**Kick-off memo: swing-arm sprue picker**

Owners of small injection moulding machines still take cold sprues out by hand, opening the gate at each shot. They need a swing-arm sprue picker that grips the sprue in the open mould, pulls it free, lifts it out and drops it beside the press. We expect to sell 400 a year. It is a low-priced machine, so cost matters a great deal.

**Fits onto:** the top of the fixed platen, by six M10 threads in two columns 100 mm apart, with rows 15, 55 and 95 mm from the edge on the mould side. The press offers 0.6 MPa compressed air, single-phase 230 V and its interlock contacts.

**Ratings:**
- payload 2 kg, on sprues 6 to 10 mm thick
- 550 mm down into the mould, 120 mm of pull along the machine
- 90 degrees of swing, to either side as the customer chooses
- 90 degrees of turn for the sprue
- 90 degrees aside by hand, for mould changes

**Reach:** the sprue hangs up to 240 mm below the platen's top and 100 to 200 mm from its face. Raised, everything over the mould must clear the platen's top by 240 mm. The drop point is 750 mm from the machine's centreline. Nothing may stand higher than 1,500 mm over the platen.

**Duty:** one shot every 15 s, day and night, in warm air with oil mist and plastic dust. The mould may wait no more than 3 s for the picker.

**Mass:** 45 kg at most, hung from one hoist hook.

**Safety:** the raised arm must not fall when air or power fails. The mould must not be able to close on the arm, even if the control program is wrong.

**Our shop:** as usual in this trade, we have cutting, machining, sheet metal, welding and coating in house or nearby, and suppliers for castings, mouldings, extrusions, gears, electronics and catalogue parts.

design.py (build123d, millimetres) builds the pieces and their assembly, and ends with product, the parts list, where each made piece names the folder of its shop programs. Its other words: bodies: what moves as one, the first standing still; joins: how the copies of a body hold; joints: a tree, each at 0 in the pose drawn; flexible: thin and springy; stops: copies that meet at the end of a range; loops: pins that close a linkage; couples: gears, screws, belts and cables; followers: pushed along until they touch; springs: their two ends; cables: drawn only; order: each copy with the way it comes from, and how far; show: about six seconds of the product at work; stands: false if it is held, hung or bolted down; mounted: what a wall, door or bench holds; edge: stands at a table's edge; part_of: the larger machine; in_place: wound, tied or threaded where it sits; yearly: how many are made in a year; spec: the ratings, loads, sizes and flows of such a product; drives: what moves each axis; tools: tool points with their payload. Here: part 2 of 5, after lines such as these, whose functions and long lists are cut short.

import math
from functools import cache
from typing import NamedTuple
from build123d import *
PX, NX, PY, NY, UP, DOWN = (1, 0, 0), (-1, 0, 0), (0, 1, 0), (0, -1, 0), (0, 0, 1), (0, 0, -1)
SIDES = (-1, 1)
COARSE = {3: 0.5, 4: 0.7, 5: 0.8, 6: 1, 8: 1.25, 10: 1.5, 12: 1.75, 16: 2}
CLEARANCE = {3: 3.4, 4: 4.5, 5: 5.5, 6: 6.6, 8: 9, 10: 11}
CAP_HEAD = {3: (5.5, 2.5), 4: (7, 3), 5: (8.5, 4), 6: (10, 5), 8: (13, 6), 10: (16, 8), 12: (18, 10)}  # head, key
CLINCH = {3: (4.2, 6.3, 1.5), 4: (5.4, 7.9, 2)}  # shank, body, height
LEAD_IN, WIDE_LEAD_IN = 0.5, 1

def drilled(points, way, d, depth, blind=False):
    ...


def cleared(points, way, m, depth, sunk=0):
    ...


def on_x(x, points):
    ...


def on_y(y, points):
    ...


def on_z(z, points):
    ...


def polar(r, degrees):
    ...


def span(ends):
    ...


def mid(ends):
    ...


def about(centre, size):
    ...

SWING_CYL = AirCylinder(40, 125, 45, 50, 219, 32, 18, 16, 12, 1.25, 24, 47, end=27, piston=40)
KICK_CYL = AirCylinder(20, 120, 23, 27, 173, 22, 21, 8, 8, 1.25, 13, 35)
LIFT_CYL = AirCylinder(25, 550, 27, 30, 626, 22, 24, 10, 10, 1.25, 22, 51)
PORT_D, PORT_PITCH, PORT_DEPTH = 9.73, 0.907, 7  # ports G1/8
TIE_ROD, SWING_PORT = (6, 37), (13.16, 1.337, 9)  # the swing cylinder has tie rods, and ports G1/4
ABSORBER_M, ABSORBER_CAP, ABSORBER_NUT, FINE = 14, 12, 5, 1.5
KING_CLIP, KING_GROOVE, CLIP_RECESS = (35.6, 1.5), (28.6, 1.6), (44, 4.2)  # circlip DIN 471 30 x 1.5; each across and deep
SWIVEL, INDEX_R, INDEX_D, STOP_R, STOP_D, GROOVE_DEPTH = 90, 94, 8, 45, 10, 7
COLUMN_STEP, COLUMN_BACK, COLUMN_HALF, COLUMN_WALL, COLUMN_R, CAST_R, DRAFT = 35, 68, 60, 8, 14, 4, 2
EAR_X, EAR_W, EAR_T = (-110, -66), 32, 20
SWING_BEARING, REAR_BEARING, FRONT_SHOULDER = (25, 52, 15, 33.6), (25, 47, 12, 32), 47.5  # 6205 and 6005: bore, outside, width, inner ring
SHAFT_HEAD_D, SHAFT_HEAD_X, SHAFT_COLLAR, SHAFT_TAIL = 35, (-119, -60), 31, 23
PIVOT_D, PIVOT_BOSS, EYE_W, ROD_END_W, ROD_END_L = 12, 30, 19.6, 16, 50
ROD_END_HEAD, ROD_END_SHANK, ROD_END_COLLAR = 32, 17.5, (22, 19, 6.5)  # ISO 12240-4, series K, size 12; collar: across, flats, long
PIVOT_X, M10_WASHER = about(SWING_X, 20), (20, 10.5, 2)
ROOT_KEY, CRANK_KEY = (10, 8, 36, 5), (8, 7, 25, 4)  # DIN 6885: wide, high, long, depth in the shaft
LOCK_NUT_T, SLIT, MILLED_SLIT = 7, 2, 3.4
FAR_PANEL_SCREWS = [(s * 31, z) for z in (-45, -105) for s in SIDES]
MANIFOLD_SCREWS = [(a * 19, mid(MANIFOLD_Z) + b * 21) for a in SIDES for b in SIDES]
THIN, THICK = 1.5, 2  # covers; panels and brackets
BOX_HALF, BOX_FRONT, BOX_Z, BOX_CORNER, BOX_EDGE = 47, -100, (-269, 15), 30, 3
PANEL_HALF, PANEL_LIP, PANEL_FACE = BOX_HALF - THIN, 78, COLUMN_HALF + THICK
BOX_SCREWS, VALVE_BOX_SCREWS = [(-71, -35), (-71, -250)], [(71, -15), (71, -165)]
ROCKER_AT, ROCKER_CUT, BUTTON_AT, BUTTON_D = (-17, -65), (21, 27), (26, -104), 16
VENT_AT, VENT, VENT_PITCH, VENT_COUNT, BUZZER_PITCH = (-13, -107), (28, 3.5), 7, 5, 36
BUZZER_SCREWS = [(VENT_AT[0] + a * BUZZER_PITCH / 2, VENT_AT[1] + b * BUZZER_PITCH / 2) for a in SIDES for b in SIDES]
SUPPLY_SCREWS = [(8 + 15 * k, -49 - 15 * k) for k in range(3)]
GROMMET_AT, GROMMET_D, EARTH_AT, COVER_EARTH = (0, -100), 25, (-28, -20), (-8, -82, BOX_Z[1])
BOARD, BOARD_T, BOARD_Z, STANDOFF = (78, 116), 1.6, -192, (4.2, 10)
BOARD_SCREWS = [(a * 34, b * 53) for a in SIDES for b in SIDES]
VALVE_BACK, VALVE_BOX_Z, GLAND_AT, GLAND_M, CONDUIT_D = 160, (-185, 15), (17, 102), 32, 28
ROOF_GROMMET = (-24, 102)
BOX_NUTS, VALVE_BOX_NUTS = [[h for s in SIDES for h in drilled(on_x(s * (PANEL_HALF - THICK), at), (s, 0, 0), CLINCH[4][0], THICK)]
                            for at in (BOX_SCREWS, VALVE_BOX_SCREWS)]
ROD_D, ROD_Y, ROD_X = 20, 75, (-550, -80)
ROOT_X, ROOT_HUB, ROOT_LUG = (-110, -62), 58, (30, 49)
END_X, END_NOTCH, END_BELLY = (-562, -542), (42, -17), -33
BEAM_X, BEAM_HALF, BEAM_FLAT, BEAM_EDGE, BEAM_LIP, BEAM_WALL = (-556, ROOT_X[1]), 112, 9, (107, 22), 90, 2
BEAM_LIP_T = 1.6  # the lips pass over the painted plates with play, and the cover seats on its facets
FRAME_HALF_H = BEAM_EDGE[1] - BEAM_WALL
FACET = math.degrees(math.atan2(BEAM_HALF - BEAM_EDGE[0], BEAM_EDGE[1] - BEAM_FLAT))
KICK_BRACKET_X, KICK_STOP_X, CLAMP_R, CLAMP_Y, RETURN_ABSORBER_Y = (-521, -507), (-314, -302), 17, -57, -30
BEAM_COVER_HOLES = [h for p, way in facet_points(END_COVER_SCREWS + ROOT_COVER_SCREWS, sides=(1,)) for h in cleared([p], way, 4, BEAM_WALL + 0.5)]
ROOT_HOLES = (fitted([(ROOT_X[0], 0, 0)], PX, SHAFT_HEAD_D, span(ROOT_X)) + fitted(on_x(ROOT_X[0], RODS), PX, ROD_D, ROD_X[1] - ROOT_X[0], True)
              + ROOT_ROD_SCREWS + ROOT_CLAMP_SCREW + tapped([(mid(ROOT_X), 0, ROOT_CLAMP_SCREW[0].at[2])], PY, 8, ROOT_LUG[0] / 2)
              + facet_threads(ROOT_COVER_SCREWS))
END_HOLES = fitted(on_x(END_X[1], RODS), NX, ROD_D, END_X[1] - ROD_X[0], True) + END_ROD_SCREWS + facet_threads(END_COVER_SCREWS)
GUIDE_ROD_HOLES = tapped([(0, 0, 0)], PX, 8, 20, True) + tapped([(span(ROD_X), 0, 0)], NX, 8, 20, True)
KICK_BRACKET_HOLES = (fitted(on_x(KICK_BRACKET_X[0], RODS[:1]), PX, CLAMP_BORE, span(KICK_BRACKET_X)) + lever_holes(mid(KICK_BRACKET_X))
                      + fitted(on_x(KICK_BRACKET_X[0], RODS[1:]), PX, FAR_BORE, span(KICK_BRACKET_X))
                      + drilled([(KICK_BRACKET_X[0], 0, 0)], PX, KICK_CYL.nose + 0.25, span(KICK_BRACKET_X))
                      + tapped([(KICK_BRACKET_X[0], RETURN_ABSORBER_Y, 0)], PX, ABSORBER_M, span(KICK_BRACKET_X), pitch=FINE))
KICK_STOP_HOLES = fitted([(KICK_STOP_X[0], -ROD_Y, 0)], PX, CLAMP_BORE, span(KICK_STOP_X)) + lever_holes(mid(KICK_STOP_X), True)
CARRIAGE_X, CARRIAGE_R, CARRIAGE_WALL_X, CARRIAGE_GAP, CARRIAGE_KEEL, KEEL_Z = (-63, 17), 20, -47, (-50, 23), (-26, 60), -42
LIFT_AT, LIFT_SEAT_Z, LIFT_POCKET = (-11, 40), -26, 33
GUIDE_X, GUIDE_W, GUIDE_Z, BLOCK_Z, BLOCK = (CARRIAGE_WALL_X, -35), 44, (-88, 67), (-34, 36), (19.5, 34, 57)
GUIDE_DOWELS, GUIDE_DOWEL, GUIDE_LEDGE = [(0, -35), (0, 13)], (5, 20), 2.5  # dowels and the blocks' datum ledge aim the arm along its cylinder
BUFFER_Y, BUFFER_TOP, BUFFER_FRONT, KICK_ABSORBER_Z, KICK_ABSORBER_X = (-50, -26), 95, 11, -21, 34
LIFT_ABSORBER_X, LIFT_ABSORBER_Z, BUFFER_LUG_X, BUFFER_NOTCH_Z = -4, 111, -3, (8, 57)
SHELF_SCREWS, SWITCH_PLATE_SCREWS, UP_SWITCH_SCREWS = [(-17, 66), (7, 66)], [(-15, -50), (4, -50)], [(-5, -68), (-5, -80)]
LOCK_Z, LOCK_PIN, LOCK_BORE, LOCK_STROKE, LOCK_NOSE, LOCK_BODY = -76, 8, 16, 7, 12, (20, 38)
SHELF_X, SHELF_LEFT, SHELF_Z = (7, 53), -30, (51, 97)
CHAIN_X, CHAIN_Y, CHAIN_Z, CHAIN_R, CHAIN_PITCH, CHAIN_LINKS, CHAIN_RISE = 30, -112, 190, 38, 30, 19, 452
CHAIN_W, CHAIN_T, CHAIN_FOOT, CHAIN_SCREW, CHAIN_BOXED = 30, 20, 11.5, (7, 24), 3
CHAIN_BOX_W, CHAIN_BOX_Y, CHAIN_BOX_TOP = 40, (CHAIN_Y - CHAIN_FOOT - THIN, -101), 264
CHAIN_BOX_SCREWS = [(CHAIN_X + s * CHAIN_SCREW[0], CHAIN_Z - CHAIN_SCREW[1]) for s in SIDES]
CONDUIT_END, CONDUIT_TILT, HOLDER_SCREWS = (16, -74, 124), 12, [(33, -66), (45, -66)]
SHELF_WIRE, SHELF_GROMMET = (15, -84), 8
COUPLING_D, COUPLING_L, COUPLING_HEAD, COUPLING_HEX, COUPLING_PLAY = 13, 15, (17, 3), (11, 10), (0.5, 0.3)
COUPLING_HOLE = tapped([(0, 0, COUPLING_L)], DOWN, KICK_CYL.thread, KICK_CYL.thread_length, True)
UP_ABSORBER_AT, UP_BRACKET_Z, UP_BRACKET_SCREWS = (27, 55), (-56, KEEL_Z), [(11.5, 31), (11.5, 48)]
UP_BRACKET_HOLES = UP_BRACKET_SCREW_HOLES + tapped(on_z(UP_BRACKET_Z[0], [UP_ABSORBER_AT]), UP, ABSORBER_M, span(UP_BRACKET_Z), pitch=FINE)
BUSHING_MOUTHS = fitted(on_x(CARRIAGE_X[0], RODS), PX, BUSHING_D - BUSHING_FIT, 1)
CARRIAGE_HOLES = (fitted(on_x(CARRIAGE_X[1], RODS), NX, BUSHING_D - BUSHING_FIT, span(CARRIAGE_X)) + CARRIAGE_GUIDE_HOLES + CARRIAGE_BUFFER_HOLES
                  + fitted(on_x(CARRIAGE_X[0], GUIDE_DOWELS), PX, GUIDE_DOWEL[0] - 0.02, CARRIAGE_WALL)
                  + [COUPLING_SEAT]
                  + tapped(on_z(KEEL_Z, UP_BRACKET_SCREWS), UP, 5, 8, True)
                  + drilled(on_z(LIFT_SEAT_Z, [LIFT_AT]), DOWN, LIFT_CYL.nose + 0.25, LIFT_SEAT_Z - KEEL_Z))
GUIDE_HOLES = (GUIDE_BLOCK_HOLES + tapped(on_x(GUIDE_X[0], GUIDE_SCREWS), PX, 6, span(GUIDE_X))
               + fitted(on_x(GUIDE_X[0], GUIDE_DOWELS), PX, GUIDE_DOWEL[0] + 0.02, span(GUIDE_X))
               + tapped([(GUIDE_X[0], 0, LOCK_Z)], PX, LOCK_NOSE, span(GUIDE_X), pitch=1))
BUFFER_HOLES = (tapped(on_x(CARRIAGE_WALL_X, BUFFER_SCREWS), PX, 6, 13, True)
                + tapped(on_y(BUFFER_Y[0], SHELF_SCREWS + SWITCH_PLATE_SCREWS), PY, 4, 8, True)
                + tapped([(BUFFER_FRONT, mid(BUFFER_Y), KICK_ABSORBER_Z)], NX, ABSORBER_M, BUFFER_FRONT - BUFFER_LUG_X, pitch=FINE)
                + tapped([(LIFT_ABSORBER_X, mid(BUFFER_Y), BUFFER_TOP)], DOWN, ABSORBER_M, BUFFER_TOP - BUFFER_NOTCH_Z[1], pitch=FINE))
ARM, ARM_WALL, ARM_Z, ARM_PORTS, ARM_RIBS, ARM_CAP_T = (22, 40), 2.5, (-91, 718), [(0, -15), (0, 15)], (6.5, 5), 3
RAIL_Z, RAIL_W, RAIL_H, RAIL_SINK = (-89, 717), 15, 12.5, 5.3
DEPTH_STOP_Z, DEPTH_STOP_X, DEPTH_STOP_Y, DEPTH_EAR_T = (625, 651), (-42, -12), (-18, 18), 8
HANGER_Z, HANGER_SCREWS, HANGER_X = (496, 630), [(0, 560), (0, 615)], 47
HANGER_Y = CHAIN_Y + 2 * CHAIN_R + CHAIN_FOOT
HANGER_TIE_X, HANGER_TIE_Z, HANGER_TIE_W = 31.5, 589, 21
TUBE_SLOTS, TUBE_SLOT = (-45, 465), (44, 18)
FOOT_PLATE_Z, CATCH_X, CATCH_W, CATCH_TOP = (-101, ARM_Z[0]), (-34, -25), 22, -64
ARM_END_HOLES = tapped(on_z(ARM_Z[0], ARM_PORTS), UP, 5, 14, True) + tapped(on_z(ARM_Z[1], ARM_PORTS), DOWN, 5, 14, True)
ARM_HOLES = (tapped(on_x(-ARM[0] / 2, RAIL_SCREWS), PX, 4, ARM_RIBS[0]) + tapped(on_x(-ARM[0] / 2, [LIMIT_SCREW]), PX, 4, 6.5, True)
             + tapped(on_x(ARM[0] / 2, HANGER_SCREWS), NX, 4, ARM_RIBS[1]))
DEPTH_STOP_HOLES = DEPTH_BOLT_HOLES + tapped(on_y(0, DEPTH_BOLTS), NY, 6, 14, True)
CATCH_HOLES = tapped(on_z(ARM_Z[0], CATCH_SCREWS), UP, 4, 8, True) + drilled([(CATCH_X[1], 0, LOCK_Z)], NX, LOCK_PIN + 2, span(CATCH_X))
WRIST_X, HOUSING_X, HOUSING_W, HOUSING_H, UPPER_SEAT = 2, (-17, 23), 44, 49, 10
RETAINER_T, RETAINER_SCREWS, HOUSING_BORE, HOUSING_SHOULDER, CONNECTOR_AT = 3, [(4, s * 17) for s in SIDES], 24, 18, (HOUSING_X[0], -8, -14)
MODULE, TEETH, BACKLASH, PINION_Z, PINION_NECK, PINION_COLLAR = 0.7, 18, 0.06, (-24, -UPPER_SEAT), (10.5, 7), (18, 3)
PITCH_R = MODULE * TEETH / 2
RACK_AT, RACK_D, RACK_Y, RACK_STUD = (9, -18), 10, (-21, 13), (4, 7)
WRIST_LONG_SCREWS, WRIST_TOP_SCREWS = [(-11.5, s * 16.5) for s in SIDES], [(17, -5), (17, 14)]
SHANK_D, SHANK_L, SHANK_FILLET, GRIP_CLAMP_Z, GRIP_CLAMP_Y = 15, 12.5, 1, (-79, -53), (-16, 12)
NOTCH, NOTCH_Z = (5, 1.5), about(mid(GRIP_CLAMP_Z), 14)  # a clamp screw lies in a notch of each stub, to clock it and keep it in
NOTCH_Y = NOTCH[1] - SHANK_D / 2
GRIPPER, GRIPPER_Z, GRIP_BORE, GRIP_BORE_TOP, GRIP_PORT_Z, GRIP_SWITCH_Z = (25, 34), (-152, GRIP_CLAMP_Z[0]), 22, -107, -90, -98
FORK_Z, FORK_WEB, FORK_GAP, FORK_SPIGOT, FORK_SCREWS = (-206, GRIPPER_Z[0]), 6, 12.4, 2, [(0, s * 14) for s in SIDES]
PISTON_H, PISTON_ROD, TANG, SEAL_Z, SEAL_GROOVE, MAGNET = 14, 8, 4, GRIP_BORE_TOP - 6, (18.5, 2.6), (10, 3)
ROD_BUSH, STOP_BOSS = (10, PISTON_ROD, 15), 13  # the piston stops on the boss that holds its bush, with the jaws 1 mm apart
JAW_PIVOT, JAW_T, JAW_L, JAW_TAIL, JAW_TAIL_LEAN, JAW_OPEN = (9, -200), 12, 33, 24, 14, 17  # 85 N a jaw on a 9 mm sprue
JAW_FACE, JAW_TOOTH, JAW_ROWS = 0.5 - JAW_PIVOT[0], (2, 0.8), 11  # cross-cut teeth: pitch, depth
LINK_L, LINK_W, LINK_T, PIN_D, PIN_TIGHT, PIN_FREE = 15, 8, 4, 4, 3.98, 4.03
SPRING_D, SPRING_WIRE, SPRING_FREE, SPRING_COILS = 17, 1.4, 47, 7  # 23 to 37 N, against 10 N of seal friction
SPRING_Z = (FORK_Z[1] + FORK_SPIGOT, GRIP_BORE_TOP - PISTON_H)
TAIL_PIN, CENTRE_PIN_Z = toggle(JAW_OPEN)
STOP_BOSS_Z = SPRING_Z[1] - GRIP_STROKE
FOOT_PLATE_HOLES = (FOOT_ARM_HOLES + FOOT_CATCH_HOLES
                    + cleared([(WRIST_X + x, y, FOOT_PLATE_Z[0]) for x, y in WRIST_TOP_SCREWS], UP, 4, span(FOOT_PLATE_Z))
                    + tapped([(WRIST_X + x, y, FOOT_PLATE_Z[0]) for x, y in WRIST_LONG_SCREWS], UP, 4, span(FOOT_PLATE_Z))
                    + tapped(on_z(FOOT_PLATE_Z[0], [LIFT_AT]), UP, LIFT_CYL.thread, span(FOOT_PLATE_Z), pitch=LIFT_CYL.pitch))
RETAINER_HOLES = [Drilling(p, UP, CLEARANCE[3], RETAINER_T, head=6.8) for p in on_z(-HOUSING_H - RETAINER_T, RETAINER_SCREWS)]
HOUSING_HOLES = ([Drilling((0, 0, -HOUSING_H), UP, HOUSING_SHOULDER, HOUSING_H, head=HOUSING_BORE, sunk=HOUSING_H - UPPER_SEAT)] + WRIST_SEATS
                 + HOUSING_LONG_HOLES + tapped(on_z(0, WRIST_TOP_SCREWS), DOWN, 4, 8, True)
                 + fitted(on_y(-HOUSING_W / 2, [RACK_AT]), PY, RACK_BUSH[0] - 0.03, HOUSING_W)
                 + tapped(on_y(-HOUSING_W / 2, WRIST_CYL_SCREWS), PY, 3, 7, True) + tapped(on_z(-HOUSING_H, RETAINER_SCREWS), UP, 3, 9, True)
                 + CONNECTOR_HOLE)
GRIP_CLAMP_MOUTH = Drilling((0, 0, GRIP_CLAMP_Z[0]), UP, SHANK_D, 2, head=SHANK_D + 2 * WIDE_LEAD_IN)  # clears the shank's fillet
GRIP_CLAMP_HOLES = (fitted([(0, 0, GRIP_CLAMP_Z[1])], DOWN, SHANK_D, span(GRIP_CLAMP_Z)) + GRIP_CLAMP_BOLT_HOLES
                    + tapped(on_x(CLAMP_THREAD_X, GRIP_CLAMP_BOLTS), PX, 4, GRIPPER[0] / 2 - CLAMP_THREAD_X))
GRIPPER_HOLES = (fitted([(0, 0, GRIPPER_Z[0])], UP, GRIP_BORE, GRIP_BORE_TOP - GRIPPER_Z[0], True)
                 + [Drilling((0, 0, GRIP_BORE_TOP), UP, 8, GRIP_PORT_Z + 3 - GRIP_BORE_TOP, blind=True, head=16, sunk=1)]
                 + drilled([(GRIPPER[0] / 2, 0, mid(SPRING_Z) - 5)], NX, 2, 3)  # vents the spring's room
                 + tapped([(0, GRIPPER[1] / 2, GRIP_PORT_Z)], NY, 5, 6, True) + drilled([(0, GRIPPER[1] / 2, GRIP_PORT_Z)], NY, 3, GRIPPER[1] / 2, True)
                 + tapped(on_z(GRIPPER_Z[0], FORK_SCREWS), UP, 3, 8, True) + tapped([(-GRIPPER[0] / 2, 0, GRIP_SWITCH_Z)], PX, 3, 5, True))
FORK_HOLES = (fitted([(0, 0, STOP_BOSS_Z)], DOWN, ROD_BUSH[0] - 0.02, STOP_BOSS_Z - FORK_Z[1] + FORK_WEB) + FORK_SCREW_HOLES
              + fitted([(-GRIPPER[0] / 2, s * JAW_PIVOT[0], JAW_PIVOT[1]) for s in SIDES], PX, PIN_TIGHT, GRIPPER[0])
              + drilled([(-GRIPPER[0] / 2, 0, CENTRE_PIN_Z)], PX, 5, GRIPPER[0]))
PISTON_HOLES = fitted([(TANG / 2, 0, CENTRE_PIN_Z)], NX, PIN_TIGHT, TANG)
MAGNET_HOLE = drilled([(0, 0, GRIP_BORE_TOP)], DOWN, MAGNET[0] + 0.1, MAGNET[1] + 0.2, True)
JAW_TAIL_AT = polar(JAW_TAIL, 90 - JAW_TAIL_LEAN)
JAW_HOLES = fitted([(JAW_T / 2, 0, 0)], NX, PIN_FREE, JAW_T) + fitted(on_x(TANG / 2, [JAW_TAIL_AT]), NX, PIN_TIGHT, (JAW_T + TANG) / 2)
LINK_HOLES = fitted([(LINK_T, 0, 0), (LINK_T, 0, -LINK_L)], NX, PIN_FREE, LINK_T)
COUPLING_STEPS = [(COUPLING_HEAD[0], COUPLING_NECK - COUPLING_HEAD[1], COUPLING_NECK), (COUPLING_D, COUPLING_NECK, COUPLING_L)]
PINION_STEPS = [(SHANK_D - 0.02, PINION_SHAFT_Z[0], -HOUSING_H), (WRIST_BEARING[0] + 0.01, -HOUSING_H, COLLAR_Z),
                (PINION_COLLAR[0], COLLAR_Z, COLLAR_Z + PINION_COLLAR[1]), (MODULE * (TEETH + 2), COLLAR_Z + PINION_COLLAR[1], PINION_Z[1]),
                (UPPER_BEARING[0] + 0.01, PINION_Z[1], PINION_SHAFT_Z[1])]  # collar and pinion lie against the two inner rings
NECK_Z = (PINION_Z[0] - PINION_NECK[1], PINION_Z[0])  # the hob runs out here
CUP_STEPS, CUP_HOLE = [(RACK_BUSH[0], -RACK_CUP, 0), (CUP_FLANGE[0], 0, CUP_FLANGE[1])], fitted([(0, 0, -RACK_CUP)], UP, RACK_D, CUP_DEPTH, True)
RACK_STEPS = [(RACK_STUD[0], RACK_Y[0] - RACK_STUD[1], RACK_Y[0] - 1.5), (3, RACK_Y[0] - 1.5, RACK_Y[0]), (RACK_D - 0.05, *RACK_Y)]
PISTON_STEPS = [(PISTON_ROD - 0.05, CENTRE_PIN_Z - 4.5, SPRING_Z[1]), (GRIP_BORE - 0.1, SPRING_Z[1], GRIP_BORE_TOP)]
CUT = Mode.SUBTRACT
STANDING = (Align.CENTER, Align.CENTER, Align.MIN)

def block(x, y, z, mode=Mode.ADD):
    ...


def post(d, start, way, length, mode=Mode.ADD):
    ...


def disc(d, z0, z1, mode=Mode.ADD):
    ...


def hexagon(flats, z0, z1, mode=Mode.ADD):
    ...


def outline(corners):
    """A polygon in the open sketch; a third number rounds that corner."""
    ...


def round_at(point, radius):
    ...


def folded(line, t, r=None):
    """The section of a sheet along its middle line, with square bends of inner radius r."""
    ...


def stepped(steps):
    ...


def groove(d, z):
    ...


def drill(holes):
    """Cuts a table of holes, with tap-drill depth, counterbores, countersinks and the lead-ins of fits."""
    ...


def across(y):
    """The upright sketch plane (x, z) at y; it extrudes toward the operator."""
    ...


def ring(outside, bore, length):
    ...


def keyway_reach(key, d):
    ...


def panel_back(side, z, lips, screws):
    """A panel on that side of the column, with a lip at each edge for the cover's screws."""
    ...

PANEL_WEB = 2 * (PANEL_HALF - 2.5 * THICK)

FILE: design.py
def make_electric_cover():
    x, y = -BOX_HALF + THIN / 2, BOX_FRONT + THIN / 2
    with BuildPart() as part:
        with BuildSketch(Plane.XY.offset(BOX_Z[0])):
            folded([(x, -COLUMN_HALF - 1), (x, y), (BOX_HALF, y)], THIN, BOX_EDGE)
        extrude(amount=span(BOX_Z))
        fillet(part.edges().filter_by(Axis.Y).sort_by_distance((BOX_HALF, y, BOX_Z[1]))[0], BOX_CORNER)
        with BuildSketch(across(BOX_FRONT + THIN)):
            with Locations(ROCKER_AT):
                Rectangle(*ROCKER_CUT)
            with Locations(BUTTON_AT):
                Circle(BUTTON_D / 2 + 0.1)
            with Locations(VENT_AT), GridLocations(0, VENT_PITCH, 1, VENT_COUNT):
                SlotOverall(*VENT)
            with Locations(*BUZZER_SCREWS, *SUPPLY_SCREWS):
                Circle(CLEARANCE[3] / 2)
        extrude(amount=THIN, mode=CUT)
        drill(cleared(on_x(-BOX_HALF, BOX_SCREWS), PX, 4, THIN))
    return part.part


def make_cover_side():
    x, z = BOX_HALF - THIN / 2, BOX_Z[1] - THIN / 2
    with BuildPart() as part:
        with BuildSketch(across(-COLUMN_HALF - 1)):
            folded([(-PANEL_HALF, z), (x, z), (x, BOX_Z[0])], THIN, BOX_CORNER - THIN)
        extrude(amount=-BOX_FRONT - THIN - COLUMN_HALF - 1)
        fillet(part.edges().filter_by(Axis.Z).sort_by_distance((-PANEL_HALF, BOX_FRONT, z))[0], BOX_EDGE + 0.5)
        drill(cleared(on_x(BOX_HALF, BOX_SCREWS), NX, 4, THIN) + drilled([COVER_EARTH], DOWN, 4, THIN))
    return part.part


def make_valve_panel():
    with BuildPart() as part:
        lips = (VALVE_BOX_Z[0] + 4, VALVE_BOX_Z[1] - 8)
        panel_back(1, lips, lips, FAR_PANEL_SCREWS)
        y, z = COLUMN_HALF + THICK / 2, VALVE_BOX_Z[1] - THICK / 2
        with BuildSketch(Plane.YZ):  # the roof carries the conduit gland
            folded([(y, z - 10), (y, z), (VALVE_BACK - THIN - 0.5, z)], THICK)
        extrude(amount=PANEL_WEB / 2, both=True)
        post(GLAND_M + 0.4, (*GLAND_AT, VALVE_BOX_Z[1]), DOWN, THICK, CUT)
        post(GROMMET_D, (*ROOF_GROMMET, VALVE_BOX_Z[1]), DOWN, THICK, CUT)
        drill(cleared(on_y(PANEL_FACE, MANIFOLD_SCREWS), NY, 4, THICK) + VALVE_BOX_NUTS)
    return part.part


def make_valve_cover():
    x, y = BOX_HALF - THIN / 2, VALVE_BACK - THIN / 2
    with BuildPart() as part:
        with BuildSketch(Plane.XY.offset(VALVE_BOX_Z[0])):
            folded([(-x, COLUMN_HALF + 1), (-x, y), (x, y), (x, COLUMN_HALF + 1)], THIN, BOX_EDGE)
        extrude(amount=span(VALVE_BOX_Z))
        for s in SIDES:
            drill(cleared(on_x(s * BOX_HALF, VALVE_BOX_SCREWS), (-s, 0, 0), 4, THIN))
    return part.part


def make_control_board():
    with BuildPart() as part:
        with BuildSketch():
            Rectangle(*BOARD)
            with Locations(*BOARD_SCREWS):
                Circle(1.6, mode=CUT)
        extrude(amount=BOARD_T)
    return part.part


# ---------------------------------------------------------------- frame
def beam_side(under, lip=0):
    """Corners of the far beam cover's section, from below, that far under its outer face; lip: how far under its lips, if that differs."""
    (ny, nz), lip = polar(1, FACET), lip or under
    flat = (BEAM_HALF - under, BEAM_FLAT - under * (1 - ny) / nz)
    edge = (BEAM_EDGE[0] - (under - lip * nz) / ny, BEAM_EDGE[1] - lip)
    return [(edge[0], -edge[1]), (flat[0], -flat[1]), flat, edge]


def beam_section(under):
    outline(beam_side(under) + [(-y, -z) for y, z in beam_side(under)])


BEAM_COVER_SECTION = [(BEAM_LIP, -BEAM_EDGE[1]), *beam_side(0), (BEAM_LIP, BEAM_EDGE[1]),
                      (BEAM_LIP, BEAM_EDGE[1] - BEAM_LIP_T), *beam_side(BEAM_WALL, BEAM_LIP_T)[::-1], (BEAM_LIP, BEAM_LIP_T - BEAM_EDGE[1])]


def make_beam_cover(holes=BEAM_COVER_HOLES):
    with BuildPart() as part:
        with BuildSketch(Plane.YZ.offset(BEAM_X[0])):
            outline(BEAM_COVER_SECTION)
        extrude(amount=span(BEAM_X))
        drill(holes)
    return part.part


def make_root_bracket(holes=ROOT_HOLES):
    with BuildPart() as part:
        with BuildSketch(Plane.YZ.offset(ROOT_X[0])):
            beam_section(BEAM_WALL)
            with Locations((0, -ROOT_LUG[1] / 2)):
                RectangleRounded(*ROOT_LUG, 2)
            for s in SIDES:
                round_at((s * ROOT_LUG[0] / 2, -FRAME_HALF_H), 16)
            Circle(ROOT_HUB / 2)
            for s in SIDES:
                round_at((s * 21, FRAME_HALF_H), 30)
        extrude(amount=span(ROOT_X))
        drill(holes)
        if holes:
            block(ROOT_X, about(0, SLIT), (-ROOT_LUG[1], 0), CUT)
            block(ROOT_X, (0, keyway_reach(ROOT_KEY, SHAFT_HEAD_D)), about(0, ROOT_KEY[0]), CUT)
    return part.part


def make_end_plate(holes=END_HOLES):
    half, floor = END_NOTCH
    with BuildPart() as part:
        for under, x in ((0, (END_X[0], BEAM_X[0])), (BEAM_WALL, (BEAM_X[0], END_X[1]))):  # a flange, and a tongue under the covers
            with BuildSketch(Plane.YZ.offset(x[0])):
                beam_section(under)
                outline([(-half - 26, -10), (-half - 3, END_BELLY, 10), (half + 3, END_BELLY, 10), (half + 26, -10)])
                for s in SIDES:
                    round_at((s * (half + 15), -FRAME_HALF_H), 10)
            extrude(amount=span(x))
        with BuildSketch(Plane.YZ.offset(END_X[0])):  # the kick cylinder passes here
            outline([(-half, 30), (-half, floor, 8), (half, floor, 8), (half, 30)])
        extrude(amount=span(END_X), mode=CUT)
        drill(holes)
    return part.part


def make_guide_rod(holes=GUIDE_ROD_HOLES):
    with BuildPart() as part:
        post(ROD_D, (0, 0, 0), PX, span(ROD_X))
        chamfer(part.edges().filter_by(GeomType.CIRCLE), LEAD_IN)
        drill(holes)
    return part.part


def make_kick_bracket(holes=KICK_BRACKET_HOLES):
    with BuildPart() as part:
        with BuildSketch(Plane.YZ.offset(KICK_BRACKET_X[0])):
            SlotCenterToCenter(2 * ROD_Y, 2 * CLAMP_R)
        extrude(amount=span(KICK_BRACKET_X))
        with BuildSketch(Plane.YZ.offset(KICK_BRACKET_X[0])):  # the slit frees a jaw that the lever draws onto the near rod
            folded([(-ROD_Y, 0), (CLAMP_Y + 11, 0), (CLAMP_Y + 11, CLAMP_R + 1)], MILLED_SLIT, 1)
        extrude(amount=span(KICK_BRACKET_X), mode=CUT)
        drill(holes)
    return part.part


def make_kick_stop(holes=KICK_STOP_HOLES):
    y, z, jaw = mid(BUFFER_Y), KICK_ABSORBER_Z, CLAMP_Y + 9
    with BuildPart() as part:
        with BuildSketch(Plane.YZ.offset(KICK_STOP_X[0])):
            outline([(-ROD_Y, CLAMP_R), (-ROD_Y, -CLAMP_R), (-ROD_Y + 8, -CLAMP_R, 8), (y - 12, z - 11, 8), (y + 10, z - 11, 8),
                     (y + 10, -MILLED_SLIT / 2, 8), (jaw, -MILLED_SLIT / 2), (jaw, CLAMP_R, 2)])
            with Locations((-ROD_Y, 0)):
                Circle(CLAMP_R)
                Rectangle(ROD_Y, MILLED_SLIT, align=(Align.MIN, Align.CENTER), mode=CUT)
        extrude(amount=span(KICK_STOP_X))
        drill(holes)
    return part.part


# ---------------------------------------------------------------- carriage
def make_carriage(holes=CARRIAGE_HOLES + BUSHING_MOUTHS):
    r, (near, far) = CARRIAGE_R, CARRIAGE_KEEL
    with BuildPart() as part:
        with BuildSketch(Plane.YZ.offset(CARRIAGE_X[0])):
            SlotCenterToCenter(2 * ROD_Y, 2 * r)
            outline([(near, 0), (near, KEEL_Z, 4), (far, KEEL_Z, 4), (far, 0)])
            round_at((near, -r), 8.5)
            round_at((far, -r), 8.5)
        extrude(amount=span(CARRIAGE_X))
        block((CARRIAGE_WALL_X, CARRIAGE_X[1]), CARRIAGE_GAP, (KEEL_Z, r), CUT)  # arm and chain hanger pass here
        (x, y), half = LIFT_AT, LIFT_POCKET / 2
        with BuildSketch(Plane.XY.offset(LIFT_SEAT_Z)):  # the lift cylinder's seat
            outline([(x - half, 0), (CARRIAGE_X[1], 0), (CARRIAGE_X[1], y + half), (x - half, y + half, half - 1)])
        extrude(amount=r - LIFT_SEAT_Z, mode=CUT)
        drill(holes)
    return part.part


def make_kick_coupling(holes=COUPLING_HOLE):
    with BuildPart() as part:
        stepped(COUPLING_STEPS)
        with BuildSketch(Plane.XY.offset(COUPLING_L)):  # a spanner turns it onto the rod
            Circle(COUPLING_D)
            RegularPolygon(COUPLING_HEX[0] / 2, 6, major_radius=False, mode=CUT)
        extrude(amount=-COUPLING_HEX[1], mode=CUT)
        drill(holes)
    return part.part


def make_absorber_bracket(holes=UP_BRACKET_HOLES):
    (x, y), (screw_x, screw_y) = UP_ABSORBER_AT, UP_BRACKET_SCREWS[0]
    with BuildPart() as part:
        with BuildSketch(Plane.XY.offset(UP_BRACKET_Z[0])):
            outline([(screw_x - 5.5, screw_y - 7, 3), (screw_x + 8, screw_y - 7, 5), (x + 12, y - 9, 10), (x + 12, y + 12, 10), (screw_x - 5.5, y + 12, 10)])
        extrude(amount=span(UP_BRACKET_Z))
        drill(holes)
    return part.part


def make_guide_plate(holes=GUIDE_HOLES):
    with BuildPart() as part:
        with BuildSketch(Plane.YZ.offset(GUIDE_X[0])), Locations((0, mid(GUIDE_Z))):
            RectangleRounded(GUIDE_W, span(GUIDE_Z), 5)
        extrude(amount=span(GUIDE_X) + GUIDE_LEDGE)
        block((GUIDE_X[1], GUIDE_X[1] + GUIDE_LEDGE), (-GUIDE_W / 2, BLOCK[1] / 2), GUIDE_Z, CUT)
        drill(holes)
    return part.part


def make_buffer_plate(holes=BUFFER_HOLES):
    back, front, lug, (low, high), r = CARRIAGE_WALL_X, BUFFER_FRONT, BUFFER_LUG_X, BUFFER_NOTCH_Z, 4.5
    with BuildPart() as part:
        with BuildSketch(across(BUFFER_Y[1])):  # a lug below for the kick absorber, a tower above for the lift absorber
            outline([(back, -9), (lug, -6, r), (lug, -36, r), (-23, -36, 2), (-23, -58, 2), (front, -58, 2), (front, low, 2), (-16, low, r),
                     (-16, high, r), (front + 2, high, 2), (front + 2, BUFFER_TOP, 2), (-29, BUFFER_TOP, 8), (-29, CARRIAGE_R, r), (back, CARRIAGE_R)])
        extrude(amount=span(BUFFER_Y))
        drill(holes)
    return part.part


def make_switch_plate():
    with BuildPart() as part:
        with BuildSketch(across(BUFFER_Y[0])):
            outline([(-23, -44, 2), (-23, -88, 4), (2, -88, 4), (14, -66, 8), (14, -44, 2)])
        extrude(amount=THICK)
        drill(cleared(on_y(BUFFER_Y[0], SWITCH_PLATE_SCREWS), NY, 4, THICK) + cleared(on_y(BUFFER_Y[0], UP_SWITCH_SCREWS), NY, 3, THICK))
    return part.part


def make_chain_shelf():
    y, z, knee = BUFFER_Y[0] - THICK / 2, SHELF_Z[1] - THICK / 2, SHELF_Z[1] - 7
    with BuildPart() as part:
        with BuildSketch(Plane.YZ.offset(SHELF_X[0])):
            folded([(y, knee), (y, z), (CHAIN_BOX_Y[0], z)], THICK)
        extrude(amount=span(SHELF_X))
        with BuildSketch(across(BUFFER_Y[0])):
            outline([(SHELF_LEFT, knee, 14), (SHELF_LEFT, SHELF_Z[0], 4), (SHELF_X[1], SHELF_Z[0], 25), (SHELF_X[1], knee)])
        extrude(amount=THICK)
        drill(cleared(on_y(BUFFER_Y[0], SHELF_SCREWS), NY, 4, THICK) + cleared(on_z(SHELF_Z[1], HOLDER_SCREWS), DOWN, 4, THICK))
        drill(drilled(on_z(SHELF_Z[1], [SHELF_WIRE]), DOWN, SHELF_GROMMET, THICK))
    return part.part


def make_chain_box():
    (left, right), y = about(CHAIN_X, CHAIN_BOX_W - THIN), CHAIN_BOX_Y[0] + THIN / 2
    with BuildPart() as part:
        with BuildSketch(Plane.XY.offset(SHELF_Z[1])):
            folded([(left, CHAIN_BOX_Y[1]), (left, y), (right, y), (right, CHAIN_BOX_Y[1])], THIN)
        extrude(amount=CHAIN_BOX_TOP - SHELF_Z[1])
        drill(cleared(on_y(CHAIN_BOX_Y[0], CHAIN_BOX_SCREWS), PY, 4, THIN))
    return part.part


CONDUIT_MOUTH = Pos(CONDUIT_END) * Rot(0, CONDUIT_TILT, 0)


def make_conduit_holder():
    with BuildPart() as part:
        block((HOLDER_SCREWS[0][0] - 6, HOLDER_SCREWS[1][0] + 5), about(HOLDER_SCREWS[0][1], 12), (SHELF_Z[1], CONDUIT_END[2] + 6))
        with BuildSketch(Plane(CONDUIT_MOUTH)):
            Circle(CONDUIT_D / 2 + 3.5)
        extrude(amount=14)
        with BuildSketch(Plane(CONDUIT_MOUTH)):
            Circle(CONDUIT_D / 2 + 0.3)
        extrude(amount=15, both=True, mode=CUT)
        with BuildSketch(Plane(CONDUIT_MOUTH).offset(6)):  # a rib catches in the conduit's corrugation
            Circle(CONDUIT_D / 2 + 1)
            Circle(CONDUIT_D / 2 - 0.7, mode=CUT)
        extrude(amount=1.2)
        drill(drilled(on_z(SHELF_Z[1], HOLDER_SCREWS), UP, 3.2, 14, True))
    return part.part


# ---------------------------------------------------------------- arm
def arm_section():
    """The extrusion: a thick wall behind the rail, a rib behind the chain hanger, two screw ports, and two flutes on each narrow face."""
    x, y = ARM[0] / 2 - ARM_WALL, ARM[1] / 2 - ARM_WALL
    rail, hanger, boss = ARM_RIBS[0] - ARM[0] / 2, ARM[0] / 2 - ARM_RIBS[1], ARM_PORTS[1][1] - 4.5
    half = [(hanger, 4), (x, 7), (x, y, 1), (4.5, y, 1), (4.5, boss, 4), (rail, boss, 1)]
    with BuildSketch() as hollow:
        outline(half + [(c[0], -c[1], *c[2:]) for c in half[::-1]])
    with BuildSketch() as section:
        RectangleRounded(*ARM, 1.5)
        add(hollow.sketch, mode=CUT)
        with Locations(*ARM_PORTS):
            Circle((5 - COARSE[5]) / 2, mode=CUT)
        with GridLocations(10, ARM[1] + 1, 2, 2):
            Circle(1, mode=CUT)
    return section.sketch


def make_arm(holes=ARM_HOLES + ARM_END_HOLES):
    with BuildPart() as part:
        extrude(Pos(0, 0, ARM_Z[0]) * arm_section(), span(ARM_Z))
        with BuildSketch(Plane.YZ.offset(ARM[0] / 2)), Locations(*[(0, z) for z in TUBE_SLOTS]):
            SlotOverall(*TUBE_SLOT, rotation=90)
        extrude(amount=-ARM_RIBS[1] - 0.5, mode=CUT)
        drill(holes)
    return part.part


def make_arm_cap():
    with BuildPart() as part:
        with BuildSketch():
            RectangleRounded(*ARM, 1.5)
            with Locations(*ARM_PORTS):
                Circle(CLEARANCE[5] / 2, mode=CUT)
        extrude(amount=ARM_CAP_T)
    return part.part


def rail_section(play=0):
    """Size 15 profile rail, on the arm's outer face."""
    x, y = -ARM[0] / 2, RAIL_W / 2 + play
    half = [(x, y), (x - 3.5 - play / 2, y, 1.7), (x - 5 - play / 2, y - 2), (x - 7 + play / 2, y - 2), (x - 8.5 + play / 2, y, 1.7), (x - RAIL_H - play, y, 1.7)]
    outline(half + [(c[0], -c[1], *c[2:]) for c in half[::-1]])


def make_depth_stop(holes=DEPTH_STOP_HOLES):
    (back, front), (near, far), ear = DEPTH_STOP_X, DEPTH_STOP_Y, about(mid(BUFFER_Y), 21)
    with BuildPart() as part:
        with BuildSketch(Plane.XY.offset(DEPTH_STOP_Z[0])):  # the ear reaches round the arm to the absorber
            outline([(back, far, 4), (back, near - 10, 10), (back + 18, ear[0], 10), (LIFT_ABSORBER_X + 9, ear[0], 6),
                     (LIFT_ABSORBER_X + 9, ear[1], 4), (front, ear[1], 6.5), (front, far, 1)])
        extrude(amount=span(DEPTH_STOP_Z))
        block((back, 10), (ear[0], near), (DEPTH_STOP_Z[0] + DEPTH_EAR_T, DEPTH_STOP_Z[1]), CUT)
        with BuildSketch(Plane.XY.offset(DEPTH_STOP_Z[0])):
            rail_section(0.03)
        extrude(amount=span(DEPTH_STOP_Z), mode=CUT)
        with BuildSketch(Plane.XY.offset(DEPTH_STOP_Z[0])), Locations((back + 17, 0)):
            SlotOverall(26, MILLED_SLIT)
        extrude(amount=span(DEPTH_STOP_Z), mode=CUT)
        drill(holes)
    return part.part


def chain_pins(rise=CHAIN_RISE):
    """(y, z) of the chain's pins when its straight outer run is that long: up, over the bend and down to the arm."""
    def along(s):
        a = min(max((s - rise) / CHAIN_R, 0), math.pi)
        return CHAIN_Y + CHAIN_R * (1 - math.cos(a)), CHAIN_Z + min(s, rise) + CHAIN_R * math.sin(a) - max(s - rise - math.pi * CHAIN_R, 0)
    pins, s = [along(0)], 0
    for _ in range(CHAIN_LINKS):
        for _ in range(8):
            s += CHAIN_PITCH - math.dist(along(s), pins[-1])
        pins.append(along(s))
    return pins


def chain_leans(rise=CHAIN_RISE):
    pins = chain_pins(rise)
    return [math.degrees(math.atan2(abs(b[0] - a[0]), b[1] - a[1])) for a, b in zip(pins, pins[1:])] + [180]


HANGER_CHAIN_SCREWS = [(CHAIN_X + s * CHAIN_SCREW[0], chain_pins()[-1][1] - CHAIN_SCREW[1]) for s in SIDES]


def make_chain_hanger():
    x, y = ARM[0] / 2 + THICK / 2, HANGER_Y + THICK / 2
    with BuildPart() as part:
        with BuildSketch(Plane.XY.offset(HANGER_Z[0])):
            folded([(x, 10), (x, y), (HANGER_X, y)], THICK)
        extrude(amount=span(HANGER_Z))
        with BuildSketch(across(HANGER_Y + THICK)):
            outline([(x + 5, HANGER_Z[0]), (HANGER_X, HANGER_Z[0]), (HANGER_X, HANGER_Z[0] + 50)])
        extrude(amount=THICK, mode=CUT)
        drill(cleared(on_x(ARM[0] / 2, HANGER_SCREWS), PX, 4, THICK) + cleared(on_y(HANGER_Y, HANGER_CHAIN_SCREWS), PY, 4, THICK))
        drill(drilled([(x, HANGER_Y, HANGER_TIE_Z) for x in about(HANGER_TIE_X, HANGER_TIE_W)], PY, 4, THICK))
    return part.part


def make_foot_plate(holes=FOOT_PLATE_HOLES):
    back, front, half, (x, y) = CATCH_X[0] - 3, WRIST_X + HOUSING_X[1], HOUSING_W / 2, UP_ABSORBER_AT
    with BuildPart() as part:
        with BuildSketch(Plane.XY.offset(FOOT_PLATE_Z[0])):  # one tongue for the lift rod and the up absorber, one for the arm-up switch
            outline([(back, -14, 4), (-16, BUFFER_Y[0], 4), (6, BUFFER_Y[0], 4), (front, -half, 4), (front, y - 20, 12), (x + 8, y - 5, 8),
                     (x + 8, y + 9, 6), (LIFT_AT[0] - 13, LIFT_AT[1] + 12, 8), (back, 14, 4)])
        extrude(amount=span(FOOT_PLATE_Z))
        drill(holes)
    return part.part


def make_lock_catch(holes=CATCH_HOLES):
    back, front = CATCH_X
    with BuildPart() as part:
        with BuildSketch(across(CATCH_W / 2)):  # the ramp pushes the lock pin back as the arm rises
            outline([(back, ARM_Z[0]), (front, ARM_Z[0]), (front, CATCH_TOP), (back + 6.5, CATCH_TOP), (back, CATCH_TOP - 6.5)])
        extrude(amount=CATCH_W)
        drill(holes)
    return part.part


# ---------------------------------------------------------------- wrist and gripper
def make_wrist_housing(holes=HOUSING_HOLES):
    with BuildPart() as part:
        with BuildSketch(), Locations((mid(HOUSING_X), 0)):
            RectangleRounded(span(HOUSING_X), HOUSING_W, 2)
        extrude(amount=-HOUSING_H)
        drill(holes)
    return part.part

def make_bearing_retainer(holes=RETAINER_HOLES):
    with BuildPart() as part:
        with BuildSketch(Plane.XY.offset(-HOUSING_H)):
            with Locations((mid(HOUSING_X), 0)):
                RectangleRounded(span(HOUSING_X), HOUSING_W, 2)
            Circle(HOUSING_BORE / 2, mode=CUT)
            with Locations(*WRIST_LONG_SCREWS):  # a key passes here
                Circle(2.5, mode=CUT)
        extrude(amount=-RETAINER_T)
        drill(holes)
    return part.part


def notch(z):
    block(about(0, SHANK_D), (-SHANK_D, NOTCH_Y), about(z, NOTCH[0]), CUT)


def make_pinion_shaft():
    base, root, tip = PITCH_R * math.cos(math.radians(20)), PITCH_R - 1.25 * MODULE, PITCH_R + MODULE + 0.1

    def involute(r):
        a = math.acos(base / r)
        return math.degrees(math.tan(a) - a)

    def flank(r, side):
        return polar(r, side * (90 / TEETH + math.degrees(BACKLASH / 2 / PITCH_R) + involute(max(r, base)) - involute(PITCH_R)))

    with BuildSketch() as gap:
        with BuildLine():
            for side in SIDES:
                ThreePointArc(flank(base, side), flank(PITCH_R + 0.2, side), flank(tip, side))
            Polyline(flank(base, -1), flank(root, -1), flank(root, 1), flank(base, 1))
            Line(flank(tip, -1), flank(tip, 1))
        make_face()
    with BuildPart() as part:
        stepped(PINION_STEPS)
        groove(PINION_NECK[0], NECK_Z)
        notch(NOTCH_Z[1])
        with BuildSketch(Plane.XY.offset(PINION_Z[0])), PolarLocations(0, TEETH, start_angle=180 / TEETH):
            add(gap.sketch)
        extrude(amount=span(PINION_Z), mode=CUT)
    return part.part


RACK_PITCH_LINE, RACK_GAPS = PITCH_R - RACK_AT[0], range(-6, 3)


def make_rack(gaps=RACK_GAPS):
    x, pitch, slope = RACK_PITCH_LINE, math.pi * MODULE, math.tan(math.radians(20))
    half, depth = pitch / 4 + BACKLASH / 2, 1.25 * MODULE
    with BuildPart() as part:
        stepped(RACK_STEPS)
        block((-RACK_D, x - MODULE), about(0, RACK_D), RACK_Y, CUT)
        if gaps:
            with BuildSketch(Plane.XZ), Locations(*[(x, k * pitch) for k in gaps]):
                Polygon((depth, depth * slope - half), (depth, half - depth * slope), (-depth, half + depth * slope), (-depth, -half - depth * slope), align=None)
            extrude(amount=RACK_D, both=True, mode=CUT)
    return part.part


def make_rack_cup(holes=CUP_HOLE):
    with BuildPart() as part:
        stepped(CUP_STEPS)
        drill([h._replace(kind="drill") for h in holes])
    return part.part


def make_gripper_clamp(holes=GRIP_CLAMP_HOLES + [GRIP_CLAMP_MOUTH]):
    with BuildPart() as part:
        with BuildSketch(Plane.XY.offset(GRIP_CLAMP_Z[0])):
            with Locations((0, mid(GRIP_CLAMP_Y))):
                RectangleRounded(GRIPPER[0], span(GRIP_CLAMP_Y), 1.5)
            Rectangle(MILLED_SLIT, span(GRIP_CLAMP_Y), align=(Align.CENTER, Align.MAX), mode=CUT)
        extrude(amount=span(GRIP_CLAMP_Z))
        with BuildSketch(Plane.YZ.offset(-MILLED_SLIT / 2)), Locations((GRIP_CLAMP_Y[0], mid(GRIP_CLAMP_Z))):  # a cross slit gives each stub its own jaw
            SlotOverall(-2 * GRIP_CLAMP_Y[0], MILLED_SLIT)
        extrude(amount=-GRIPPER[0] / 2, mode=CUT)
        drill(holes)
    return part.part


def make_gripper_body(holes=GRIPPER_HOLES):
    with BuildPart() as part:
        with BuildSketch(Plane.XY.offset(GRIPPER_Z[0])):
            RectangleRounded(*GRIPPER, 2)
        extrude(amount=span(GRIPPER_Z))
        disc(SHANK_D - 0.04, GRIPPER_Z[1], GRIPPER_Z[1] + SHANK_L)
        fillet(part.edges().group_by(Axis.Z)[2].filter_by(GeomType.CIRCLE).sort_by(SortBy.RADIUS)[-1], SHANK_FILLET)
        chamfer(part.edges().sort_by(Axis.Z)[-1], LEAD_IN)
        notch(NOTCH_Z[0])
        drill(holes)
    return part.part


def make_jaw_fork(holes=FORK_HOLES):
    with BuildPart() as part:
        with BuildSketch(Plane.XY.offset(FORK_Z[0])):
            RectangleRounded(*GRIPPER, 2)
        extrude(amount=span(FORK_Z))
        disc(GRIP_BORE - 0.05, FORK_Z[1], SPRING_Z[0])
        disc(STOP_BOSS, SPRING_Z[0], STOP_BOSS_Z)
        block(about(0, FORK_GAP), about(0, GRIPPER[1]), (FORK_Z[0], FORK_Z[1] - FORK_WEB), CUT)
        drill(holes)
    return part.part


def make_piston(holes=PISTON_HOLES + MAGNET_HOLE):
    with BuildPart() as part:
        stepped(PISTON_STEPS)
        groove(SEAL_GROOVE[0], about(SEAL_Z, SEAL_GROOVE[1]))
        for s in SIDES:  # a flat for each link
            block((s * TANG / 2, s * PISTON_ROD), about(0, PISTON_ROD), (PISTON_STEPS[0][1], CENTRE_PIN_Z + 5), CUT)
        drill(holes)
    return part.part


JAW_CUTS_X = [k * JAW_TOOTH[0] - JAW_T / 2 for k in range(JAW_T // JAW_TOOTH[0] + 1)]
JAW_CUTS_Z = [k * JAW_TOOTH[0] - JAW_L for k in range(JAW_ROWS + 1)]


def make_jaw(holes=JAW_HOLES, teeth=True):
    face, depth, (y, z) = JAW_FACE, JAW_TOOTH[1], JAW_TAIL_AT
    with BuildPart() as part:
        with BuildSketch(Plane.YZ):
            outline([(y + 4.5, z + 4.5, 4), (4, -10, 20), (face + 6, -JAW_L, 2), (face, -JAW_L), (face, JAW_CUTS_Z[-1]), (-6, -8, 3), (-6, 2, 6),
                     (y - 4, z + 4.5, 4)])
        extrude(amount=JAW_T / 2, both=True)
        block((TANG / 2, JAW_T), about(0, 2 * JAW_T), about(z, 14), CUT)  # the link laps the tail
        if teeth:  # vee grooves both ways leave pyramids that bite along and across the sprue
            with BuildSketch(Plane.YZ), Locations(*[(face, cut) for cut in JAW_CUTS_Z]):
                Polygon((depth, 0), (0, depth), (-depth, 0), (0, -depth), align=None)
            extrude(amount=JAW_T, both=True, mode=CUT)
            with BuildSketch(), Locations(*[(cut, face) for cut in JAW_CUTS_X]):
                Polygon((depth, 0), (0, depth), (-depth, 0), (0, -depth), align=None)
            extrude(amount=-JAW_L, mode=CUT)
        drill(holes)
    return part.part


def make_link(holes=LINK_HOLES):
    with BuildPart() as part:
        with BuildSketch(Plane.YZ), Locations((0, -LINK_L / 2)):
            SlotCenterToCenter(LINK_L, LINK_W, rotation=90)
        extrude(amount=LINK_T)
        drill(holes)
    return part.part


def make_spring():
    return ring(SPRING_D, SPRING_D - 2 * SPRING_WIRE, span(SPRING_Z))


# ---------------------------------------------------------------- standard and bought parts
@cache
def cap_screw(m, length):  # ISO 4762
    head, key = CAP_HEAD[m]
    with BuildPart() as part:
        disc(head, 0, m)
        chamfer(part.edges().sort_by(Axis.Z)[-1], m / 12)
        disc(m, -length, 0)
        hexagon(key, 0.45 * m, m, CUT)
    return part.part


@cache
def set_screw(m, length):  # ISO 4026
    with BuildPart() as part:
        disc(m, -length, 0)
        chamfer(part.edges().sort_by(Axis.Z)[0], m / 6)
        hexagon(m / 2, -0.4 * m, 0, CUT)
    return part.part


def hex_bolt(m, length, flats, head):  # ISO 4017
    with BuildPart() as part:
        hexagon(flats, 0, head)
        disc(m, -length, 0)
    return part.part


def button_screw(m, length):  # ISO 7380
    with BuildPart() as part:
        with BuildSketch(Plane.XZ):
            Polygon((0, -length), (m / 2, -length), (m / 2, 0), (0.95 * m, 0), (0.95 * m, 0.08 * m), (0.8 * m, 0.3 * m), (0.42 * m, 0.55 * m), (0, 0.55 * m), align=None)
        revolve(axis=Axis.Z)
        hexagon(0.6 * m, 0.15 * m, m, CUT)
    return part.part


@cache
def sunk_screw(m, length):  # ISO 10642
    with BuildPart() as part:
        with BuildSketch(Plane.XZ):
            Polygon((0, -length), (m / 2, -length), (m / 2, -0.62 * m), (1.12 * m, 0), (0, 0), align=None)
        revolve(axis=Axis.Z)
        hexagon(0.6 * m, -0.45 * m, 0, CUT)
    return part.part


def tapping_screw(d, length):
    with BuildPart() as part:
        disc(1.9 * d, 0, 0.7 * d)
        fillet(part.edges().sort_by(Axis.Z)[-1], 0.4 * d)
        disc(d, -length, 0)
    return part.part


@cache
def nut(m, flats, height):
    with BuildPart() as part:
        hexagon(flats, 0, height)
        disc(m, 0, height, CUT)
    return part.part


def lock_nut(m, flats, height):  # ISO 7040
    with BuildPart() as part:
        hexagon(flats, 0, height)
        disc(flats - 1.2, height, height + 0.3 * m)
        chamfer(part.edges().sort_by(Axis.Z)[-1], m / 10)
        disc(m, 0, 2 * height, CUT)
    return part.part


@cache
def clinch_nut(m):
    shank, body, height = CLINCH[m]
    with BuildPart() as part:
        disc(body, 0, height)
        disc(shank, -0.9, 0)
        disc(m, -0.9, height, CUT)
    return part.part


@cache
def dowel(d, length):
    with BuildPart() as part:
        disc(d, 0, length)
        chamfer(part.edges().filter_by(GeomType.CIRCLE), min(d, length) / 10)
    return part.part


def inner_ring(size, corner=0):
    with BuildPart() as part:
        disc(size[3], 0, size[2])
        disc(size[0], 0, size[2], CUT)
        if corner:
            fillet(part.edges().filter_by(GeomType.CIRCLE).group_by(SortBy.RADIUS)[0], corner)
    return part.part


def outer_ring(size):
    return ring(size[1], size[3] + 0.2, size[2])


def parallel_key(size):
    with BuildPart() as part:
        with BuildSketch():
            SlotOverall(size[2], size[0])
        extrude(amount=size[1])
    return part.part


def shaft_nut():  # KM5
    with BuildPart() as part:
        disc(38, 0, LOCK_NUT_T)
        chamfer(part.edges().filter_by(GeomType.CIRCLE), 3)
        disc(REAR_BEARING[0], 0, LOCK_NUT_T, CUT)
        with PolarLocations(19, 4):
            Box(4, 5, 2 * LOCK_NUT_T, mode=CUT)
    return part.part


def circlip():  # DIN 471
    outside, t = KING_CLIP
    with BuildPart() as part:
        with BuildSketch():
            Circle(outside / 2)
            with Locations((0, outside / 2 - 1)):
                RectangleRounded(12, 6, 2)
                with GridLocations(7, 0, 2, 1):
                    Circle(1, mode=CUT)
                Rectangle(2, 10, mode=CUT)
            Circle(KING_GROOVE[0] / 2, mode=CUT)
        extrude(amount=t)
    return part.part


def clamp_lever(m, stud, hub, height, reach, rise=17, key=0):
    with BuildPart() as part:
        disc(m, -stud, 0)
        disc(0.8 * hub, 0, height / 3)
        disc(hub, height / 3, height)
        fillet(part.edges().sort_by(Axis.Z)[-1], hub / 6)
        handle = Plane((0, 0, height - 0.4 * hub), x_dir=PY, z_dir=(polar(1, rise)[0], 0, polar(1, rise)[1]))
        for along, wide, thick in ((0, 0.75, 0.6), (reach, 0.55, 0.4)):
            with BuildSketch(handle.offset(along)):
                RectangleRounded(wide * hub, thick * hub, 0.15 * hub)
        loft()
        if key:
            hexagon(key, height - key, height, CUT)
    return part.part


def index_body():
    with BuildPart() as part:
        disc(16, 1, EAR_T)
        hexagon(19, EAR_T, EAR_T + 8)
        disc(INDEX_D + 0.05, 0, EAR_T + 8, CUT)
        disc(12, 4, 16, CUT)
    return part.part


def index_pin():
    with BuildPart() as part:
        disc(25, EAR_T + 18, EAR_T + 28)
        fillet(part.edges().filter_by(GeomType.CIRCLE), 3)
        disc(14, EAR_T + 8, EAR_T + 18)
        disc(INDEX_D - 0.05, -8, EAR_T + 8)
        disc(11.9, 4, 7)
    return part.part


def port(cyl, front, turn, branch):
    """The seat of a cylinder's front or rear port, turned about the rod; its x is the way the tube leaves."""
    x, y = polar(1, turn)
    z = -cyl.end / 2 if front else cyl.end / 2 - cyl.length
    return Plane((x * (cyl.cap / 2 - 1.5), y * (cyl.cap / 2 - 1.5), z), x_dir=branch, z_dir=(x, y, 0)).location


SWING_PORTS = [Plane((0, SWING_CYL.cap / 2, z), x_dir=way, z_dir=PY).location for z, way in ((11 - SWING_CYL.length, UP), (-11, DOWN))]
KICK_PORTS = [port(KICK_CYL, False, 180, UP), port(KICK_CYL, True, 180, PY)]
LIFT_PORTS = [port(LIFT_CYL, False, 180, UP), port(LIFT_CYL, True, 0, DOWN)]


def barrel(cyl, ports):
    """The fixed part of a round cylinder, from its front shoulder."""
    with BuildPart() as part:
        stepped([(cyl.cap, -cyl.length, cyl.end - cyl.length), (cyl.tube, cyl.end - cyl.length, -cyl.end), (cyl.cap, -cyl.end, 0), (cyl.nose, 0, cyl.nose_length)])
        disc(cyl.bore, -cyl.end - cyl.stroke - cyl.piston, -cyl.end, CUT)
        disc(cyl.rod + 0.1, -cyl.end, cyl.nose_length, CUT)
        with Locations(*ports):
            Box(cyl.end, cyl.cap, 3, align=STANDING, mode=CUT)
            Cylinder(PORT_D / 2, 2 * PORT_DEPTH, mode=CUT)
    return part.part


def tie_rod_barrel(cyl, ports, eye):
    """eye: how far behind the front shoulder its pivot lies."""
    with BuildPart() as part:
        disc(cyl.tube, -cyl.length, 0)
        disc(cyl.nose, 0, cyl.nose_length)
        for z in (-cyl.end, -cyl.length):
            with BuildSketch(Plane.XY.offset(z)):
                RectangleRounded(cyl.cap, cyl.cap, 5)
            extrude(amount=cyl.end)
        for x, y in [(a * TIE_ROD[1] / 2, b * TIE_ROD[1] / 2) for a in SIDES for b in SIDES]:
            post(TIE_ROD[0], (x, y, 0), DOWN, cyl.length)
            post(9, (x, y, 0), DOWN, 3, CUT)
        disc(cyl.bore, -cyl.end - cyl.stroke - cyl.piston, -cyl.end, CUT)
        disc(cyl.rod + 0.1, -cyl.end, cyl.nose_length, CUT)
        with Locations(*ports):
            Cylinder(SWING_PORT[0] / 2, 2 * SWING_PORT[2], mode=CUT)
        block(about(0, EYE_W), about(0, 26), (-eye, -cyl.length))
        post(26, (-EYE_W / 2, 0, -eye), PX, EYE_W)
        post(PIVOT_D + 0.06, (-EYE_W / 2, 0, -eye), PX, EYE_W, CUT)
    return part.part


def piston_rod(cyl):
    back, shoulder = -cyl.end - cyl.stroke, cyl.reach - cyl.thread_length
    with BuildPart() as part:
        disc(cyl.bore - 0.1, back - cyl.piston, back)
        disc(cyl.rod, back, shoulder)
        disc(cyl.thread, shoulder, cyl.reach)
    return part.part


class Elbow(NamedTuple):
    thread: float
    stud: float
    body: float
    height: float
    branch_z: float
    branch: float
    tube: float


SPEED_ELBOW, SMALL_ELBOW = Elbow(PORT_D, 6, 13, 19, 12, 21, 6), Elbow(5, 4, 9, 13, 8, 15, 4)
SWING_ELBOW = Elbow(SWING_PORT[0], 8, 17, 22, 13, 23, 6)


def elbow(size, needle=False):
    with BuildPart() as part:
        disc(size.thread, -size.stud, 0)
        hexagon(size.body - 1, 0, 3)
        disc(size.body, 3, size.height)
        post(size.tube + 4, (0, 0, size.branch_z), PX, size.branch)
        post(size.tube + 0.2, (0, 0, size.branch_z), PX, size.branch, CUT)
        disc(size.tube - 1.5, -size.stud, size.branch_z, CUT)
        if needle:
            hexagon(8, size.height, size.height + 3)
            disc(4, size.height, size.height + 9)
            disc(9, size.height + 8, size.height + 12)
    return part.part


def rod_end():
    collar, flats, length = ROD_END_COLLAR
    with BuildPart() as part:
        post(ROD_END_HEAD, (-6, 0, 0), PX, 12)
        disc(ROD_END_SHANK, -ROD_END_L, -13)
        with BuildSketch(Plane.XY.offset(-ROD_END_L)):
            Circle(collar / 2)
            Rectangle(flats, 2 * collar, mode=Mode.INTERSECT)
        extrude(amount=length)
        disc(SWING_CYL.thread, -ROD_END_L, 22 - ROD_END_L, CUT)
        Sphere(11.15, rotation=(0, 90, 0), mode=CUT)
    return part.part


def rod_end_ball():
    with BuildPart() as part:
        Sphere(11.1)
        Box(30, 30, ROD_END_W, mode=Mode.INTERSECT)
        disc(12, -ROD_END_W, ROD_END_W, CUT)
    return part.part


def shoulder_screw():  # ISO 7379
    with BuildPart() as part:
        disc(10, -16, 0)
        disc(PIVOT_D, 0, span(PIVOT_X))
        disc(18, span(PIVOT_X), span(PIVOT_X) + 9)
        hexagon(6, span(PIVOT_X) + 4, span(PIVOT_X) + 9, CUT)
    return part.part


def floating_joint(size, cyl):
    d, length, stud = size
    with BuildPart() as part:
        disc(cyl.thread, -stud, 0)
        disc(d, 0, length - 6)
        hexagon(d - 5, length - 6, length)
        disc(cyl.thread, length - 13, length, CUT)
    return part.part


def absorber_body(size):
    length, stroke = size
    with BuildPart() as part:
        stepped([(ABSORBER_M - 2.5, -length, 8 - length), (ABSORBER_M, 8 - length, 0)])
        disc(4.1, -8, 0, CUT)
        disc(9, -14 - stroke, -8, CUT)
    return part.part


def absorber_plunger(size):
    stroke = size[1]
    with BuildPart() as part:
        disc(11.5, stroke, stroke + ABSORBER_CAP)
        fillet(part.edges().sort_by(Axis.Z)[-1], 2.5)
        disc(4, -8, stroke)
        disc(8.9, -14, -8)
    return part.part


def lock_barrel():
    with BuildPart() as part:
        disc(LOCK_NOSE, -11, 0)
        hexagon(LOCK_BODY[0], 0, 6)
        disc(LOCK_BODY[0] - 1, 6, LOCK_BODY[1])
        disc(LOCK_PIN + 0.05, -11, 8, CUT)
        disc(LOCK_BORE, 8, 14 + LOCK_STROKE, CUT)
        disc(5, LOCK_BODY[1] - 5, LOCK_BODY[1], CUT)
    return part.part


def lock_pin():
    with BuildPart() as part:
        stepped([(LOCK_PIN, -19, 8), (LOCK_BORE - 0.1, 8, 14)])
    return part.part
